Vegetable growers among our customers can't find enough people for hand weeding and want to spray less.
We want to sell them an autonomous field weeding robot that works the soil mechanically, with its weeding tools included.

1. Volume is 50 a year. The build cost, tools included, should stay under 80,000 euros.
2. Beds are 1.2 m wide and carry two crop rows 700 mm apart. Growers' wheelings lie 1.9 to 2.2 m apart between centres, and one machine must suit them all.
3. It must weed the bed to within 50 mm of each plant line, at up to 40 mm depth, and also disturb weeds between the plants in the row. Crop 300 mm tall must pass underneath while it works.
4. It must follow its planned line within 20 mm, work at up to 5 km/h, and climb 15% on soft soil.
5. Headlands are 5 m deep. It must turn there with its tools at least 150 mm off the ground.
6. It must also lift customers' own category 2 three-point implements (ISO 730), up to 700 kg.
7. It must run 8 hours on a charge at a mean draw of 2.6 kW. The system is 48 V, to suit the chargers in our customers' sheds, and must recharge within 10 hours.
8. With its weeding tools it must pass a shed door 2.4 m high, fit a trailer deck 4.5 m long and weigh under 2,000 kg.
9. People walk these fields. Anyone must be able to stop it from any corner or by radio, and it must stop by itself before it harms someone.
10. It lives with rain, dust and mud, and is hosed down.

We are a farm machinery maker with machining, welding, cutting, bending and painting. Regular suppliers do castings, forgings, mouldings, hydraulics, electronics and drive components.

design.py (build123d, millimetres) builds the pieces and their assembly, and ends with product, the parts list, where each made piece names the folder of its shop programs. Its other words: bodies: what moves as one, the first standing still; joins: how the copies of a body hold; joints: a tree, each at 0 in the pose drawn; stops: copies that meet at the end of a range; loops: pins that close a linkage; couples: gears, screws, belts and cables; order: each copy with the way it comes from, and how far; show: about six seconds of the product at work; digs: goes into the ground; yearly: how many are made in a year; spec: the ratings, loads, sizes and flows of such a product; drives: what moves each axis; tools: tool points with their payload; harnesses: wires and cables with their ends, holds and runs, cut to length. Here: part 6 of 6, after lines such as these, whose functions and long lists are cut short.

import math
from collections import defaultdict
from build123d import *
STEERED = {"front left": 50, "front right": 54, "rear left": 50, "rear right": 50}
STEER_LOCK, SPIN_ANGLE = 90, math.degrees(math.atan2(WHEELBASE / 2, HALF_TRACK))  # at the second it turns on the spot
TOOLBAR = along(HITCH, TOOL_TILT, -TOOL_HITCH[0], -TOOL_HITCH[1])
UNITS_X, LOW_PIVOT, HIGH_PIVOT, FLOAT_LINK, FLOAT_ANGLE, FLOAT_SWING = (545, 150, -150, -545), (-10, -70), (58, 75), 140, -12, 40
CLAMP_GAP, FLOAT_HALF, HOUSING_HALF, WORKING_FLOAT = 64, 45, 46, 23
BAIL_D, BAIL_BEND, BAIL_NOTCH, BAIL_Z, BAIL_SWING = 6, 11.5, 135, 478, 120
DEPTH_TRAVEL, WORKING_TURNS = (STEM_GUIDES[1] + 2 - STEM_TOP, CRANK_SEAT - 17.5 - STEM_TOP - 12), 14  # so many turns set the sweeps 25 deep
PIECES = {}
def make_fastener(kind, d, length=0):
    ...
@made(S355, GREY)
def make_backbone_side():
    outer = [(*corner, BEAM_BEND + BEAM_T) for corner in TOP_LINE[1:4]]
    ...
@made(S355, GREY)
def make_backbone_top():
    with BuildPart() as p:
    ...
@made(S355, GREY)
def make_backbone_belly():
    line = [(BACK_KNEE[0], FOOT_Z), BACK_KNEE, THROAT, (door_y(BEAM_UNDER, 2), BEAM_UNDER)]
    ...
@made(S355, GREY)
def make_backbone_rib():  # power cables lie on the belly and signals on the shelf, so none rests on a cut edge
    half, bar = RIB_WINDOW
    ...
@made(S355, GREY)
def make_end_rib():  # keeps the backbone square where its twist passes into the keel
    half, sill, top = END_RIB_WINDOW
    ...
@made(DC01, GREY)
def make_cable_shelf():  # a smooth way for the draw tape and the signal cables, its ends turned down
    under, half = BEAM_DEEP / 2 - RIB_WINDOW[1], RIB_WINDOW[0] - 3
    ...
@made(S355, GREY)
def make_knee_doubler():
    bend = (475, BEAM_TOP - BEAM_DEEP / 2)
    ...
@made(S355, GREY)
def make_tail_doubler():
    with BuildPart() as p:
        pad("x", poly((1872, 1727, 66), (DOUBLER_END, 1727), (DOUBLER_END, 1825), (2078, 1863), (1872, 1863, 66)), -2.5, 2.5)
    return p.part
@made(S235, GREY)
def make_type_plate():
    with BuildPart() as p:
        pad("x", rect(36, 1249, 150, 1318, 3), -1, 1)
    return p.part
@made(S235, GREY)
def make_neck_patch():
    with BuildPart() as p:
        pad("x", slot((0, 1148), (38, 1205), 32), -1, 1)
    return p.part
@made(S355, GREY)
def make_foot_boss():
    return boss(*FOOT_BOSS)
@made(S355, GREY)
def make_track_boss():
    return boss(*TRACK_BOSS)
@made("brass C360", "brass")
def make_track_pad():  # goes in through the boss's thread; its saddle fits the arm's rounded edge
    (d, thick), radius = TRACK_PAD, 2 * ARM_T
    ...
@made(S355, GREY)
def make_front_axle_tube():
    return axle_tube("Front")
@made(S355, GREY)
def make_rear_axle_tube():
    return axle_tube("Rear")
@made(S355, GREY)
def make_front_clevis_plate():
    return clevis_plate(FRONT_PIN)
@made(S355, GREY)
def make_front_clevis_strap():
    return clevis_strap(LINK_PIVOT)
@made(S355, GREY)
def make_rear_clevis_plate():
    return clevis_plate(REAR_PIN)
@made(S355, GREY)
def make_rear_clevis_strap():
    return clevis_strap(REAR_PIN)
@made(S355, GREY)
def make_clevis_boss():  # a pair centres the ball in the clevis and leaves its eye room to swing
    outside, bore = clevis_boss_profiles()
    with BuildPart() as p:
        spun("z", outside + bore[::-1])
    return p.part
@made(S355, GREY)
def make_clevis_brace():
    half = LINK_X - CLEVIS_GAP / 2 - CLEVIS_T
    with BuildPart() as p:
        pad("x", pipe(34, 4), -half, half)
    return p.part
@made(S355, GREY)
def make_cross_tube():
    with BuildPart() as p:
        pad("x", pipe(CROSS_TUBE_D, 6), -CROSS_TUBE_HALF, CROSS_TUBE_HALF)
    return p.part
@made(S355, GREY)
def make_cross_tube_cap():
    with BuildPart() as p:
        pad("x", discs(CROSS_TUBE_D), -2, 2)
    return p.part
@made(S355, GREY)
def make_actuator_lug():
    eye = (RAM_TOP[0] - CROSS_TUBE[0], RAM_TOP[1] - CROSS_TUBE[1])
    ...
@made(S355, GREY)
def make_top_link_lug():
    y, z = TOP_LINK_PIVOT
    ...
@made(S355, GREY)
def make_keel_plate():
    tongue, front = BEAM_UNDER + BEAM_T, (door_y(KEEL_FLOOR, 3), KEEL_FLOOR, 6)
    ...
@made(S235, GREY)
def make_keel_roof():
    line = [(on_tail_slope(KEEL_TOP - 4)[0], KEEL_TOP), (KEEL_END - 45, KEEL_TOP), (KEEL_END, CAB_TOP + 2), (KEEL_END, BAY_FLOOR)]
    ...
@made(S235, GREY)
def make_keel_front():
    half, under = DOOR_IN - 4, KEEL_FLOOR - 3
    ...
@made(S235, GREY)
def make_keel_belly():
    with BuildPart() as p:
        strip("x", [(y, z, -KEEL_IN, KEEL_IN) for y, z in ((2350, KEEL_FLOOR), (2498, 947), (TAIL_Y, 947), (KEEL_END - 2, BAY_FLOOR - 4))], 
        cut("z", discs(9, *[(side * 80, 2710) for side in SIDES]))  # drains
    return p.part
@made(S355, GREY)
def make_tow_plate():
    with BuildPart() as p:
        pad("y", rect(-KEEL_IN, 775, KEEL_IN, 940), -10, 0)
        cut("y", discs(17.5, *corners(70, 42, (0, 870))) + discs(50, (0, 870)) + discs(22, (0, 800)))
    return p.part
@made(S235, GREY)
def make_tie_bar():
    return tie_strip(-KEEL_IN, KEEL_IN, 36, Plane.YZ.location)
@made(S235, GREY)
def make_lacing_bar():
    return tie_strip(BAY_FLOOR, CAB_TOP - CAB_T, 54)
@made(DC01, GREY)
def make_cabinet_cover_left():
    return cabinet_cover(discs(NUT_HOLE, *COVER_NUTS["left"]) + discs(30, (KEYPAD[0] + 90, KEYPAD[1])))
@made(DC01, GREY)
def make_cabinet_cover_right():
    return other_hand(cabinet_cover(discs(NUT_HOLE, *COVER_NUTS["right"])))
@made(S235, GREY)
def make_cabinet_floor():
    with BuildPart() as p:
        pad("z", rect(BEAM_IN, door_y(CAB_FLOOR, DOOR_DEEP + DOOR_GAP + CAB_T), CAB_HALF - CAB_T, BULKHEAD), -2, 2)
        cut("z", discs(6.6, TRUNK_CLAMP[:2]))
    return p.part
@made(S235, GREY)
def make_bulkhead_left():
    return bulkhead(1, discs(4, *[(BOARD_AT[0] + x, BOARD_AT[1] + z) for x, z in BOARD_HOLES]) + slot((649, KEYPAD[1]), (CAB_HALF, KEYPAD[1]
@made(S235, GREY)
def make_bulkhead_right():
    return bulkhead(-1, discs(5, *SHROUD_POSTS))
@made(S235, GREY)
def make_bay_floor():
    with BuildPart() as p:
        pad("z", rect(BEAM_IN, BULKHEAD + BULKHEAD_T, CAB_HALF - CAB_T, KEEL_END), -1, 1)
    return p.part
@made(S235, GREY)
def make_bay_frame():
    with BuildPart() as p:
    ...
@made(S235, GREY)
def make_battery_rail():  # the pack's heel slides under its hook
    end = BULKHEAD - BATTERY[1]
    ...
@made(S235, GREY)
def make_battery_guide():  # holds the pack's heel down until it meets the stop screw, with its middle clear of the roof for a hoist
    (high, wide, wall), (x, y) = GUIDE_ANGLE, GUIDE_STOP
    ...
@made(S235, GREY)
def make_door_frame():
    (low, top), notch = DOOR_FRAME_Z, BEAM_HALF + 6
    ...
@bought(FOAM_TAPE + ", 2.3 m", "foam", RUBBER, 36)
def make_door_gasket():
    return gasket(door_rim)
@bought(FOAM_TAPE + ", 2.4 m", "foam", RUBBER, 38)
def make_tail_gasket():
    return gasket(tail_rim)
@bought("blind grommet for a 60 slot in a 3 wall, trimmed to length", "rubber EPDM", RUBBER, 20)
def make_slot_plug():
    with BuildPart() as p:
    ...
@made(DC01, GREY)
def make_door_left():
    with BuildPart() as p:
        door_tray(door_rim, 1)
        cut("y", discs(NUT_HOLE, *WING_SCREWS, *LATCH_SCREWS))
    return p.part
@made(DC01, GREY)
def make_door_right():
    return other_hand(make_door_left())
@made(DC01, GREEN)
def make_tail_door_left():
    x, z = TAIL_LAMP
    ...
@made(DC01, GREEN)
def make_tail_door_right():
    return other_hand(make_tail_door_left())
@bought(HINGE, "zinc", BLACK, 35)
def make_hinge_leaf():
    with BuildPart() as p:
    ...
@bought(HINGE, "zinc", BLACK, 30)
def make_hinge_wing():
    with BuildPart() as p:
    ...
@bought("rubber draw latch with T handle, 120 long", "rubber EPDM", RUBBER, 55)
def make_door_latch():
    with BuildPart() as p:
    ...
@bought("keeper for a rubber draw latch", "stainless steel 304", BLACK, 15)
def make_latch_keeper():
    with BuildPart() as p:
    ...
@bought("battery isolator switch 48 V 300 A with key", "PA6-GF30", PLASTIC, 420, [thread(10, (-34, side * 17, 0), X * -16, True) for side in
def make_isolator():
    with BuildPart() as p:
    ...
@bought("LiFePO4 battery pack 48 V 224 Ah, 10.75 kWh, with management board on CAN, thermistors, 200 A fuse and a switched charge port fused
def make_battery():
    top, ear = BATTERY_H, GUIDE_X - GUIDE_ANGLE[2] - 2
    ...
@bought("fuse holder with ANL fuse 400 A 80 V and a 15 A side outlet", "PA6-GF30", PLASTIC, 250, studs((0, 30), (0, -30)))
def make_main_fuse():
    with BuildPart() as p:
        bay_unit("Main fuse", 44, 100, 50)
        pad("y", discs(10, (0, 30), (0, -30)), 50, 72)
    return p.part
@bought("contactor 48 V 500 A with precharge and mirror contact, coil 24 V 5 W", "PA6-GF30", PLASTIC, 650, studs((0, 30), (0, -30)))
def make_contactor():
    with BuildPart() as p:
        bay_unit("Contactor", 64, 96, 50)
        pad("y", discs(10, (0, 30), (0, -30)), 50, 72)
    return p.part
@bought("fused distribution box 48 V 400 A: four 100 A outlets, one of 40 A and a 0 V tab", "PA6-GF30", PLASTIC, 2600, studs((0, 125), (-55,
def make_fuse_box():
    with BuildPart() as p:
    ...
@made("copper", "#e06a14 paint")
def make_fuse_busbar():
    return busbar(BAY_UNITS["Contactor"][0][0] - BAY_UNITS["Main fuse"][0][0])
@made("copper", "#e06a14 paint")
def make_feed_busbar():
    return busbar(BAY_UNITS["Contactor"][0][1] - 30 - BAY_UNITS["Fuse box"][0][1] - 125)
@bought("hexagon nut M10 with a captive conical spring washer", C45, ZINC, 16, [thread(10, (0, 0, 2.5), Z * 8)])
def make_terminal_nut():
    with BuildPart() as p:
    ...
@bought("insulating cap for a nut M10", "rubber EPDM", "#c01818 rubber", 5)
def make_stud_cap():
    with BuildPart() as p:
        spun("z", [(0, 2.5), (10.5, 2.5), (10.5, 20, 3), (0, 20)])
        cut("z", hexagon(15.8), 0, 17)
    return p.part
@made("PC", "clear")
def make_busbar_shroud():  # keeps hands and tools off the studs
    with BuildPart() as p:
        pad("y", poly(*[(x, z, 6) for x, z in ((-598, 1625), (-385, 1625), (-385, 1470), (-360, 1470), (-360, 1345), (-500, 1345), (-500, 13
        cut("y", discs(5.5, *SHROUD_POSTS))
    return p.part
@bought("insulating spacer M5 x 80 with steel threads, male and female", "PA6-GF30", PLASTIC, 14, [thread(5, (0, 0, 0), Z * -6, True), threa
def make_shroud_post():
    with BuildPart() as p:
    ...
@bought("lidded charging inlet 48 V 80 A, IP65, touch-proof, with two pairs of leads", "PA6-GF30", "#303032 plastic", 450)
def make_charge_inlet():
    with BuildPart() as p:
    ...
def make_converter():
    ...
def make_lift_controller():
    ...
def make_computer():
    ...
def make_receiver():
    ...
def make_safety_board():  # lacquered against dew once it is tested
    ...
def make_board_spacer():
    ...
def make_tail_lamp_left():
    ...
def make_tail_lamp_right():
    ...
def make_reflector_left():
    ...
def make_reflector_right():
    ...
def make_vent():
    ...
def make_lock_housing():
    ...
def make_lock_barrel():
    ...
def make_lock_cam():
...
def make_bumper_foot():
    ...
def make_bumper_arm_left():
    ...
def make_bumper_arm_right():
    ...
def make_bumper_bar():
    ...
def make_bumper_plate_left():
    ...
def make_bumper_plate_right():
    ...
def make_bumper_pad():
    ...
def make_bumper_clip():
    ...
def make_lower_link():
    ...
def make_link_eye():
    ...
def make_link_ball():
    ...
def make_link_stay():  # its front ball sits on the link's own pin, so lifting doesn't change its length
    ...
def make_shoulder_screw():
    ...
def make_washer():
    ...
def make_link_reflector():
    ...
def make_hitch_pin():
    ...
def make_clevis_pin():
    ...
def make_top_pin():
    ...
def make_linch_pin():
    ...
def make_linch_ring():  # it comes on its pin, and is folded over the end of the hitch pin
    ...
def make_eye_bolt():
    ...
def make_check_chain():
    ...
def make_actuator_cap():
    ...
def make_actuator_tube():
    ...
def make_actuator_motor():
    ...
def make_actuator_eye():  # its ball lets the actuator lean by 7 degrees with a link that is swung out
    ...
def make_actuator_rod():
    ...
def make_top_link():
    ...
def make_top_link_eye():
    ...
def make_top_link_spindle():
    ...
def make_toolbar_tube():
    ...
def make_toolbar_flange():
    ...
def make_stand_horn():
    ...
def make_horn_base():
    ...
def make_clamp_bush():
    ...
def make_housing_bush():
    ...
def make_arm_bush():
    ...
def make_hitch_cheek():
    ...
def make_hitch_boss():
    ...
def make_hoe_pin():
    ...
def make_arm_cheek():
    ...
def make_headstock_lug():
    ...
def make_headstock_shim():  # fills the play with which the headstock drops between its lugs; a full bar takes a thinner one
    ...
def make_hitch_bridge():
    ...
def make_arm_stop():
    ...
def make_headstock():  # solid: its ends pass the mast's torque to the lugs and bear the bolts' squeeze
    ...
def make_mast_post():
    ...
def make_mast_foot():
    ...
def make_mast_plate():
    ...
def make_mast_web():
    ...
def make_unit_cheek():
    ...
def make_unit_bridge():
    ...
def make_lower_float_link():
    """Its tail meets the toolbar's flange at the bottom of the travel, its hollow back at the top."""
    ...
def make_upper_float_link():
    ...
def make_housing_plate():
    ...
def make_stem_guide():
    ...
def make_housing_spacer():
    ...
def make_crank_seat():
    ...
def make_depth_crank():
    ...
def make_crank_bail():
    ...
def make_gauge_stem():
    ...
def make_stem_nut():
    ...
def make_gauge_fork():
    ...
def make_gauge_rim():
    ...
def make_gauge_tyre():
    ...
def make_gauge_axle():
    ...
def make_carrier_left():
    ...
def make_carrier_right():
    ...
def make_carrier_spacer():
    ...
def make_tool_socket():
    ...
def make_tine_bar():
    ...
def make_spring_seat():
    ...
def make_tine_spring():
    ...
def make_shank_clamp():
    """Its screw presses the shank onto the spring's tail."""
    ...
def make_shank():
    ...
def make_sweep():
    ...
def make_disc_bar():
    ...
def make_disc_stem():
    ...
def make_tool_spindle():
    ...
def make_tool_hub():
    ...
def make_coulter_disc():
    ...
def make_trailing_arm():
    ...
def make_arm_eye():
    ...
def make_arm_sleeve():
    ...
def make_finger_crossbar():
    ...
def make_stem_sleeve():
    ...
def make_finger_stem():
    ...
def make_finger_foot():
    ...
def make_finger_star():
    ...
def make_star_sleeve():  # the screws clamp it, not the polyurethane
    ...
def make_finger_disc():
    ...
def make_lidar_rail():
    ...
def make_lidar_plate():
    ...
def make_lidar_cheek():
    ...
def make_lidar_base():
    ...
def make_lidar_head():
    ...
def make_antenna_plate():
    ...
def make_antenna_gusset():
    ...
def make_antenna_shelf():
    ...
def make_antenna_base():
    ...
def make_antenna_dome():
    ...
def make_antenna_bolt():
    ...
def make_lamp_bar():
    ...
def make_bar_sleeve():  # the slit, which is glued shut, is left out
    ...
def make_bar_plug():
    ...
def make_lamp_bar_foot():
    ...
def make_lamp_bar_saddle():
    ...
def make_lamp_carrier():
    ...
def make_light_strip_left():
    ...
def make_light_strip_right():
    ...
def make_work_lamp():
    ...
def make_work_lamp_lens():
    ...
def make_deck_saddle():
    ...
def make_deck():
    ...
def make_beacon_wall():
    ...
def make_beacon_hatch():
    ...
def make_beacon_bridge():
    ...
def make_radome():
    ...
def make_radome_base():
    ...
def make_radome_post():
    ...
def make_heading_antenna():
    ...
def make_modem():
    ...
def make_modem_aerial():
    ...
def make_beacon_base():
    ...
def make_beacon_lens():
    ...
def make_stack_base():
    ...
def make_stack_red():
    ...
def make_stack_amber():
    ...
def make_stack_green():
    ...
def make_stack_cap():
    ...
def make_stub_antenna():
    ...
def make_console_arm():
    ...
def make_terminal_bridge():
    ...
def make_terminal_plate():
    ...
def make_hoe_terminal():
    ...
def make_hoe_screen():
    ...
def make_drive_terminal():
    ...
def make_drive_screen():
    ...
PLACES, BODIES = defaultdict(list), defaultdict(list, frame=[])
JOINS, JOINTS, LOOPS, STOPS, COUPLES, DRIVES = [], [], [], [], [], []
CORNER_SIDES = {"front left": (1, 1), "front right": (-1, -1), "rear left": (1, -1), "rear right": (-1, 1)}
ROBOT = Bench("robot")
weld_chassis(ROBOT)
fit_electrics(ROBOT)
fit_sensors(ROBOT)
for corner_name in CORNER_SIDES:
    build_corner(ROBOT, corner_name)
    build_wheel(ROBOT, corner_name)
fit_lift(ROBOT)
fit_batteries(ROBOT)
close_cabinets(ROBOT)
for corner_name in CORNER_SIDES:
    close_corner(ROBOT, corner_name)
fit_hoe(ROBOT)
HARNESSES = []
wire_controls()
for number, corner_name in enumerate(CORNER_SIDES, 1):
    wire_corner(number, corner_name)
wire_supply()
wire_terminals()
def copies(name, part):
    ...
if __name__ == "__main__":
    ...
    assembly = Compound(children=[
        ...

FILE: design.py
        *copies("Converter", make_converter()),  # Converter
        *copies("Lift controller", make_lift_controller()),  # Lift controller
        *copies("Computer", make_computer()),  # Computer
        *copies("Receiver", make_receiver()),  # Receiver
        *copies("Safety board", make_safety_board()),  # Safety board
        *copies("Board spacer", make_board_spacer()),  # Board spacer
        *copies("Tail lamp left", make_tail_lamp_left()),  # Tail lamp left
        *copies("Tail lamp right", make_tail_lamp_right()),  # Tail lamp right
        *copies("Reflector left", make_reflector_left()),  # Reflector left
        *copies("Reflector right", make_reflector_right()),  # Reflector right
        *copies("Vent", make_vent()),  # Vent
        *copies("Lock housing", make_lock_housing()),  # Lock housing
        *copies("Lock barrel", make_lock_barrel()),  # Lock barrel
        *copies("Lock cam", make_lock_cam()),  # Lock cam
        *copies("Hinge stand", make_hinge_stand()),  # Hinge stand
        *copies("Hinge knuckle", make_hinge_knuckle()),  # Hinge knuckle
        *copies("Keypad", make_keypad()),  # Keypad
        *copies("Press nut M5", make_press_nut_m5()),  # Press nut M5
        *copies("Weld nut M10", make_weld_nut_m10()),  # Weld nut M10

        *copies("Weld nut M12", make_weld_nut_m12()),  # Weld nut M12
        *copies("Big gland", make_big_gland()),  # Big gland
        *copies("Neck grommet", make_neck_grommet()),  # Neck grommet
        *copies("Belly grommet", make_belly_grommet()),  # Belly grommet
        *copies("Bulkhead grommet", make_bulkhead_grommet()),  # Bulkhead grommet
        *copies("Sheet grommet", make_sheet_grommet()),  # Sheet grommet
        *copies("Foot grommet", make_foot_grommet()),  # Foot grommet
        *copies("Trunk clamp", make_trunk_clamp()),  # Trunk clamp
        *copies("Gland nut", make_gland_nut()),  # Gland nut
        *copies("Small gland", make_small_gland()),  # Small gland
        *copies("Conduit gland", make_conduit_gland()),  # Conduit gland
        *copies("Corner arm", make_corner_arm()),  # Corner arm
        *copies("Track spindle", make_track_spindle()),  # Track spindle
        *copies("Track nut", make_track_nut()),  # Track nut
        *copies("Arm plug", make_arm_plug()),  # Arm plug
        *copies("Knee plate", make_knee_plate()),  # Knee plate
        *copies("Riser", make_riser()),  # Riser
        *copies("Clamp boss", make_clamp_boss()),  # Clamp boss
        *copies("Head cheek", make_head_cheek()),  # Head cheek
        *copies("Steering barrel", make_steering_barrel()),  # Steering barrel
        *copies("Steering lug", make_steering_lug()),  # Steering lug
        *copies("Head plate", make_head_plate()),  # Head plate
        *copies("Hood tab", make_hood_tab()),  # Hood tab
        *copies("Lashing block", make_lashing_block()),  # Lashing block
        *copies("Kingpin", make_kingpin()),  # Kingpin
        *copies("Spring pin", make_spring_pin()),  # Spring pin
        *copies("Kingpin key", make_kingpin_key()),  # Kingpin key
        *copies("Lower cone", make_lower_cone()),  # Lower cone
        *copies("Lower cup", make_lower_cup()),  # Lower cup
        *copies("Upper cone", make_upper_cone()),  # Upper cone
        *copies("Upper cup", make_upper_cup()),  # Upper cup
        *copies("Circlip", make_circlip()),  # Circlip
        *copies("Centring ring", make_centring_ring()),  # Centring ring
        *copies("Kingpin seal", make_kingpin_seal()),  # Kingpin seal
        *copies("Kingpin nut", make_kingpin_nut()),  # Kingpin nut
        *copies("Steering gearbox", make_steering_gearbox()),  # Steering gearbox
        *copies("Steering worm wheel", make_steering_worm_wheel()),  # Steering worm wheel
        *copies("Steering worm", make_steering_worm()),  # Steering worm
        *copies("Steering motor", make_steering_motor()),  # Steering motor
        *copies("Steering motor shaft", make_steering_motor_shaft()),  # Steering motor shaft
        *copies("Steering encoder", make_steering_encoder()),  # Steering encoder
        *copies("Encoder magnet", make_encoder_magnet()),  # Encoder magnet
        *copies("Junction box", make_junction_box()),  # Junction box
        *copies("Stop box", make_stop_box()),  # Stop box
        *copies("Stop button", make_stop_button()),  # Stop button
        *copies("Hood front left", make_hood_front_left()),  # Hood front left
        *copies("Hood front right", make_hood_front_right()),  # Hood front right
        *copies("Hood rear right", make_hood_rear_right()),  # Hood rear right
        *copies("Hood rear left", make_hood_rear_left()),  # Hood rear left
        *copies("Remote holder", make_remote_holder()),  # Remote holder
        *copies("Hood ledge", make_hood_ledge()),  # Hood ledge
        *copies("Front hood nose", make_front_hood_nose()),  # Front hood nose
        *copies("Front hood back", make_front_hood_back()),  # Front hood back
        *copies("Rear hood nose", make_rear_hood_nose()),  # Rear hood nose
        *copies("Rear hood back", make_rear_hood_back()),  # Rear hood back
        *copies("Hood hatch", make_hood_hatch()),  # Hood hatch
        *copies("Leg cheek", make_leg_cheek()),  # Leg cheek
        *copies("Leg web", make_leg_web()),  # Leg web
        *copies("Leg top", make_leg_top()),  # Leg top
        *copies("Leg nose", make_leg_nose()),  # Leg nose
        *copies("Leg shoe", make_leg_shoe()),  # Leg shoe
        *copies("Leg back", make_leg_back()),  # Leg back
        *copies("Cover rail", make_cover_rail()),  # Cover rail
        *copies("Cable post", make_cable_post()),  # Cable post
        *copies("Controller box", make_controller_box()),  # Controller box
        *copies("Controller box side", make_controller_box_side()),  # Controller box side
        *copies("Controller lid", make_controller_lid()),  # Controller lid
        *copies("Cable cover", make_cable_cover()),  # Cable cover
        *copies("Motor box", make_motor_box()),  # Motor box
        *copies("Chin cover", make_chin_cover()),  # Chin cover
        *copies("Wheel gearbox", make_wheel_gearbox()),  # Wheel gearbox
        *copies("Wheel sun", make_wheel_sun()),  # Wheel sun
        *copies("Wheel hub", make_wheel_hub()),  # Wheel hub
        *copies("Hub bearing", make_hub_bearing()),  # Hub bearing
        *copies("Hub seal", make_hub_seal()),  # Hub seal
        *copies("Wheel motor stator", make_wheel_motor_stator()),  # Wheel motor stator
        *copies("Wheel motor rotor", make_wheel_motor_rotor()),  # Wheel motor rotor
        *copies("Wheel brake", make_wheel_brake()),  # Wheel brake
        *copies("Wheel encoder", make_wheel_encoder()),  # Wheel encoder
        *copies("Wheel controller", make_wheel_controller()),  # Wheel controller
        *copies("Bus terminator", make_bus_terminator()),  # Bus terminator
        *copies("Socket plug", make_socket_plug()),  # Socket plug
        *copies("Rim", make_rim()),  # Rim
        *copies("Rim reflector", make_rim_reflector()),  # Rim reflector
        *copies("Tyre", make_tyre()),  # Tyre
        *copies("Bumper foot", make_bumper_foot()),  # Bumper foot
        *copies("Bumper arm left", make_bumper_arm_left()),  # Bumper arm left
        *copies("Bumper arm right", make_bumper_arm_right()),  # Bumper arm right
        *copies("Bumper bar", make_bumper_bar()),  # Bumper bar
        *copies("Bumper plate left", make_bumper_plate_left()),  # Bumper plate left
        *copies("Bumper plate right", make_bumper_plate_right()),  # Bumper plate right
        *copies("Bumper pad", make_bumper_pad()),  # Bumper pad
        *copies("Bumper clip", make_bumper_clip()),  # Bumper clip
        *copies("Lower link", make_lower_link()),  # Lower link
        *copies("Link eye", make_link_eye()),  # Link eye
        *copies("Link ball", make_link_ball()),  # Link ball
        *copies("Link stay", make_link_stay()),  # Link stay
        *copies("Shoulder screw", make_shoulder_screw()),  # Shoulder screw
        *copies("Washer", make_washer()),  # Washer
        *copies("Link reflector", make_link_reflector()),  # Link reflector
        *copies("Hitch pin", make_hitch_pin()),  # Hitch pin
        *copies("Clevis pin", make_clevis_pin()),  # Clevis pin
        *copies("Top pin", make_top_pin()),  # Top pin
        *copies("Linch pin", make_linch_pin()),  # Linch pin
        *copies("Linch ring", make_linch_ring()),  # Linch ring
        *copies("Eye bolt", make_eye_bolt()),  # Eye bolt
        *copies("Check chain", make_check_chain()),  # Check chain
        *copies("Actuator tube", make_actuator_tube()),  # Actuator tube
        *copies("Actuator motor", make_actuator_motor()),  # Actuator motor
        *copies("Actuator eye", make_actuator_eye()),  # Actuator eye
        *copies("Actuator cap", make_actuator_cap()),  # Actuator cap
        *copies("Actuator rod", make_actuator_rod()),  # Actuator rod
        *copies("Top link", make_top_link()),  # Top link
        *copies("Top link eye", make_top_link_eye()),  # Top link eye
        *copies("Top link spindle", make_top_link_spindle()),  # Top link spindle
        *copies("Toolbar tube", make_toolbar_tube()),  # Toolbar tube
        *copies("Toolbar flange", make_toolbar_flange()),  # Toolbar flange
        *copies("Stand horn", make_stand_horn()),  # Stand horn
        *copies("Horn base", make_horn_base()),  # Horn base
        *copies("Clamp bush", make_clamp_bush()),  # Clamp bush
        *copies("Housing bush", make_housing_bush()),  # Housing bush
        *copies("Arm bush", make_arm_bush()),  # Arm bush
        *copies("Hitch cheek", make_hitch_cheek()),  # Hitch cheek
        *copies("Hitch boss", make_hitch_boss()),  # Hitch boss
        *copies("Hoe pin", make_hoe_pin()),  # Hoe pin
        *copies("Arm cheek", make_arm_cheek()),  # Arm cheek
        *copies("Headstock lug", make_headstock_lug()),  # Headstock lug
        *copies("Headstock shim", make_headstock_shim()),  # Headstock shim
        *copies("Hitch bridge", make_hitch_bridge()),  # Hitch bridge
        *copies("Arm stop", make_arm_stop()),  # Arm stop
        *copies("Headstock", make_headstock()),  # Headstock
        *copies("Mast post", make_mast_post()),  # Mast post
        *copies("Mast foot", make_mast_foot()),  # Mast foot
        *copies("Mast plate", make_mast_plate()),  # Mast plate
        *copies("Mast web", make_mast_web()),  # Mast web
        *copies("Unit cheek", make_unit_cheek()),  # Unit cheek
        *copies("Unit bridge", make_unit_bridge()),  # Unit bridge
        *copies("Lower float link", make_lower_float_link()),  # Lower float link
        *copies("Upper float link", make_upper_float_link()),  # Upper float link
        *copies("Housing plate", make_housing_plate()),  # Housing plate
        *copies("Stem guide", make_stem_guide()),  # Stem guide
        *copies("Housing spacer", make_housing_spacer()),  # Housing spacer
        *copies("Crank seat", make_crank_seat()),  # Crank seat
        *copies("Depth crank", make_depth_crank()),  # Depth crank
        *copies("Crank bail", make_crank_bail()),  # Crank bail
        *copies("Gauge stem", make_gauge_stem()),  # Gauge stem
        *copies("Stem nut", make_stem_nut()),  # Stem nut
        *copies("Gauge fork", make_gauge_fork()),  # Gauge fork
        *copies("Gauge rim", make_gauge_rim()),  # Gauge rim
        *copies("Gauge tyre", make_gauge_tyre()),  # Gauge tyre
        *copies("Gauge axle", make_gauge_axle()),  # Gauge axle
        *copies("Carrier left", make_carrier_left()),  # Carrier left
        *copies("Carrier right", make_carrier_right()),  # Carrier right
        *copies("Carrier spacer", make_carrier_spacer()),  # Carrier spacer
        *copies("Tool socket", make_tool_socket()),  # Tool socket
        *copies("Tine bar", make_tine_bar()),  # Tine bar
        *copies("Spring seat", make_spring_seat()),  # Spring seat
        *copies("Tine spring", make_tine_spring()),  # Tine spring
        *copies("Shank clamp", make_shank_clamp()),  # Shank clamp
        *copies("Shank", make_shank()),  # Shank
        *copies("Sweep", make_sweep()),  # Sweep
        *copies("Disc bar", make_disc_bar()),  # Disc bar
        *copies("Disc stem", make_disc_stem()),  # Disc stem
        *copies("Tool spindle", make_tool_spindle()),  # Tool spindle
        *copies("Tool hub", make_tool_hub()),  # Tool hub
        *copies("Coulter disc", make_coulter_disc()),  # Coulter disc
        *copies("Trailing arm", make_trailing_arm()),  # Trailing arm
        *copies("Arm eye", make_arm_eye()),  # Arm eye
        *copies("Arm sleeve", make_arm_sleeve()),  # Arm sleeve
        *copies("Finger crossbar", make_finger_crossbar()),  # Finger crossbar
        *copies("Stem sleeve", make_stem_sleeve()),  # Stem sleeve
        *copies("Finger stem", make_finger_stem()),  # Finger stem
        *copies("Finger foot", make_finger_foot()),  # Finger foot
        *copies("Finger star", make_finger_star()),  # Finger star
        *copies("Star sleeve", make_star_sleeve()),  # Star sleeve
        *copies("Finger disc", make_finger_disc()),  # Finger disc
        *copies("Lidar rail", make_lidar_rail()),  # Lidar rail
        *copies("Lidar plate", make_lidar_plate()),  # Lidar plate
        *copies("Lidar cheek", make_lidar_cheek()),  # Lidar cheek
        *copies("Lidar base", make_lidar_base()),  # Lidar base
        *copies("Lidar head", make_lidar_head()),  # Lidar head
        *copies("Antenna plate", make_antenna_plate()),  # Antenna plate
        *copies("Antenna gusset", make_antenna_gusset()),  # Antenna gusset
        *copies("Antenna shelf", make_antenna_shelf()),  # Antenna shelf
        *copies("Antenna base", make_antenna_base()),  # Antenna base
        *copies("Antenna dome", make_antenna_dome()),  # Antenna dome
        *copies("Antenna bolt", make_antenna_bolt()),  # Antenna bolt
        *copies("Lamp bar", make_lamp_bar()),  # Lamp bar
        *copies("Bar sleeve", make_bar_sleeve()),  # Bar sleeve
        *copies("Bar plug", make_bar_plug()),  # Bar plug
        *copies("Lamp bar foot", make_lamp_bar_foot()),  # Lamp bar foot
        *copies("Lamp bar saddle", make_lamp_bar_saddle()),  # Lamp bar saddle
        *copies("Lamp carrier", make_lamp_carrier()),  # Lamp carrier
        *copies("Light strip left", make_light_strip_left()),  # Light strip left
        *copies("Light strip right", make_light_strip_right()),  # Light strip right
        *copies("Work lamp", make_work_lamp()),  # Work lamp
        *copies("Work lamp lens", make_work_lamp_lens()),  # Work lamp lens
        *copies("Deck saddle", make_deck_saddle()),  # Deck saddle
        *copies("Deck", make_deck()),  # Deck
        *copies("Beacon wall", make_beacon_wall()),  # Beacon wall
        *copies("Beacon hatch", make_beacon_hatch()),  # Beacon hatch
        *copies("Beacon bridge", make_beacon_bridge()),  # Beacon bridge
        *copies("Radome", make_radome()),  # Radome
        *copies("Radome base", make_radome_base()),  # Radome base
        *copies("Radome post", make_radome_post()),  # Radome post
        *copies("Heading antenna", make_heading_antenna()),  # Heading antenna
        *copies("Modem", make_modem()),  # Modem
        *copies("Modem aerial", make_modem_aerial()),  # Modem aerial
        *copies("Beacon base", make_beacon_base()),  # Beacon base
        *copies("Beacon lens", make_beacon_lens()),  # Beacon lens
        *copies("Stack base", make_stack_base()),  # Stack base
        *copies("Stack red", make_stack_red()),  # Stack red
        *copies("Stack amber", make_stack_amber()),  # Stack amber
        *copies("Stack green", make_stack_green()),  # Stack green
        *copies("Stack cap", make_stack_cap()),  # Stack cap
        *copies("Stub antenna", make_stub_antenna()),  # Stub antenna
        *copies("Console arm", make_console_arm()),  # Console arm
        *copies("Terminal bridge", make_terminal_bridge()),  # Terminal bridge
        *copies("Terminal plate", make_terminal_plate()),  # Terminal plate
        *copies("Hoe terminal", make_hoe_terminal()),  # Hoe terminal
        *copies("Hoe screen", make_hoe_screen()),  # Hoe screen
        *copies("Drive terminal", make_drive_terminal()),  # Drive terminal
        *copies("Drive screen", make_drive_screen()),  # Drive screen
        *copies("Cap screw M5x10", make_fastener("Cap screw", 5, 10)),  # Cap screw M5x10
        *copies("Cap screw M4x8", make_fastener("Cap screw", 4, 8)),  # Cap screw M4x8
        *copies("Button screw M5x12", make_fastener("Button screw", 5, 12)),  # Button screw M5x12
        *copies("Lock nut M6", make_fastener("Lock nut", 6)),  # Lock nut M6
        *copies("Button screw M5x8", make_fastener("Button screw", 5, 8)),  # Button screw M5x8
        *copies("Button screw M5x16", make_fastener("Button screw", 5, 16)),  # Button screw M5x16
        *copies("Button screw M8x16", make_fastener("Button screw", 8, 16)),  # Button screw M8x16
        *copies("Button screw M6x12", make_fastener("Button screw", 6, 12)),  # Button screw M6x12
        *copies("Button screw M6x10", make_fastener("Button screw", 6, 10)),  # Button screw M6x10
        *copies("Cap screw M6x16", make_fastener("Cap screw", 6, 16)),  # Cap screw M6x16
        *copies("Cap screw M5x12", make_fastener("Cap screw", 5, 12)),  # Cap screw M5x12
        *copies("Button screw M10x16", make_fastener("Button screw", 10, 16)),  # Button screw M10x16
        *copies("Cap screw M12x25", make_fastener("Cap screw", 12, 25)),  # Cap screw M12x25
        *copies("Cap screw M8x25", make_fastener("Cap screw", 8, 25)),  # Cap screw M8x25
        *copies("Cap screw M12x30", make_fastener("Cap screw", 12, 30)),  # Cap screw M12x30
        *copies("Cap screw M10x140", make_fastener("Cap screw", 10, 140)),  # Cap screw M10x140
        *copies("Cap screw M5x60", make_fastener("Cap screw", 5, 60)),  # Cap screw M5x60
        *copies("Cap screw M5x90", make_fastener("Cap screw", 5, 90)),  # Cap screw M5x90
        *copies("Nut M12", make_fastener("Nut", 12)),  # Nut M12
        *copies("Nut M16", make_fastener("Nut", 16)),  # Nut M16
        *copies("Bolt M12x30", make_fastener("Bolt", 12, 30)),  # Bolt M12x30
        *copies("Bolt M12x25", make_fastener("Bolt", 12, 25)),  # Bolt M12x25
        *copies("Bolt M8x55", make_fastener("Bolt", 8, 55)),  # Bolt M8x55
        *copies("Lock nut M8", make_fastener("Lock nut", 8)),  # Lock nut M8
        *copies("Cap screw M10x20", make_fastener("Cap screw", 10, 20)),  # Cap screw M10x20
        *copies("Lock nut M12", make_fastener("Lock nut", 12)),  # Lock nut M12
        *copies("Bolt M8x25", make_fastener("Bolt", 8, 25)),  # Bolt M8x25
        *copies("Bolt M10x25", make_fastener("Bolt", 10, 25)),  # Bolt M10x25
        *copies("Button screw M5x10", make_fastener("Button screw", 5, 10)),  # Button screw M5x10
        *copies("Bolt M6x10", make_fastener("Bolt", 6, 10)),  # Bolt M6x10
        *copies("Button screw M8x12", make_fastener("Button screw", 8, 12)),  # Button screw M8x12
        *copies("Bolt M6x20", make_fastener("Bolt", 6, 20)),  # Bolt M6x20
        *copies("Bolt M12x35", make_fastener("Bolt", 12, 35)),  # Bolt M12x35
        *copies("Bolt M12x110", make_fastener("Bolt", 12, 110)),  # Bolt M12x110
        *copies("Bolt M12x120", make_fastener("Bolt", 12, 120)),  # Bolt M12x120
        *copies("Lock nut M20", make_fastener("Lock nut", 20)),  # Lock nut M20
        *copies("Cap screw M6x10", make_fastener("Cap screw", 6, 10)),  # Cap screw M6x10
        *copies("Bolt M10x20", make_fastener("Bolt", 10, 20)),  # Bolt M10x20
        *copies("Nut M10", make_fastener("Nut", 10)),  # Nut M10
        *copies("Bolt M10x30", make_fastener("Bolt", 10, 30)),  # Bolt M10x30
        *copies("Button screw M8x20", make_fastener("Button screw", 8, 20)),  # Button screw M8x20
        *copies("Cap screw M10x16", make_fastener("Cap screw", 10, 16)),  # Cap screw M10x16
        *copies("Button screw M8x35", make_fastener("Button screw", 8, 35)),  # Button screw M8x35
        *copies("Bolt M12x90", make_fastener("Bolt", 12, 90)),  # Bolt M12x90
        *copies("Lock nut M16", make_fastener("Lock nut", 16)),  # Lock nut M16
        *copies("Button screw M8x10", make_fastener("Button screw", 8, 10)),  # Button screw M8x10
        *copies("Bolt M16x100", make_fastener("Bolt", 16, 100)),  # Bolt M16x100
        *copies("Bolt M8x65", make_fastener("Bolt", 8, 65)),  # Bolt M8x65
        *copies("Bolt M10x16", make_fastener("Bolt", 10, 16)),  # Bolt M10x16
        *copies("Bolt M16x35", make_fastener("Bolt", 16, 35)),  # Bolt M16x35
        *copies("Bolt M16x45", make_fastener("Bolt", 16, 45)),  # Bolt M16x45
        *copies("Bolt M20x45", make_fastener("Bolt", 20, 45)),  # Bolt M20x45
        *copies("Cap screw M8x12", make_fastener("Cap screw", 8, 12)),  # Cap screw M8x12
    ])


def each_hoe(joint, value):
    return {f"hoe {k + 1} {joint}": value for k in range(len(UNITS_X))}

product = {
    "name": "Autonomous field weeding robot",
    "yearly": 50,
    "pieces": PIECES,
    "bodies": dict(BODIES),
    "joins": JOINS,
    "joints": JOINTS,
    "stops": STOPS,
    "loops": LOOPS,
    "couples": COUPLES,
    "drives": DRIVES,
    "tools": [{"on": "Toolbar tube-1", "at": [0, *TOOLBAR], "payload_kg": 700}],
    "digs": [f"{piece}-{k + 1}" for piece in ("Coulter disc", "Finger star", "Sweep") for k in range(len(PLACES[piece]))],
    "harnesses": HARNESSES,
    "order": ROBOT.steps,
    "show": [
        {"move": {**{f"{name} steering": -angle for name, angle in STEERED.items()}, **each_hoe("bail", BAIL_SWING)}, "seconds": 0.8},
        {"move": each_hoe("crank", 360 * WORKING_TURNS), "seconds": 0.8},
        {"move": {"lift": -15, "top link length": 0, **each_hoe("bail", 0)}, "seconds": 1},
        {"move": {"lift": -20, **each_hoe("float", WORKING_FLOAT), "left trailing arm": 1, "right trailing arm": 1}, "seconds": 0.5},
        {"move": {**{f"{name} wheel": 360 for name in STEERED}, **each_hoe("gauge wheel", 1230), "hoe 1 disc": 1070, "hoe 4 disc": 1070,
                  "left finger wheel": 870, "right finger wheel": -870}, "seconds": 2, "steady": True},
        {"move": {"lift": 0, **each_hoe("float", 0), "left trailing arm": 0, "right trailing arm": 0}, "seconds": 1},
        {"move": {f"{name} steering": -angle - SPIN_ANGLE * CORNER_SIDES[name][1] for name, angle in STEERED.items()}, "seconds": 1},
    ],
    "spec": {"grams": 1650000, "size": [None, None, 2100], "volts": 48, "watts": 2600, "run_hours": 8},
}
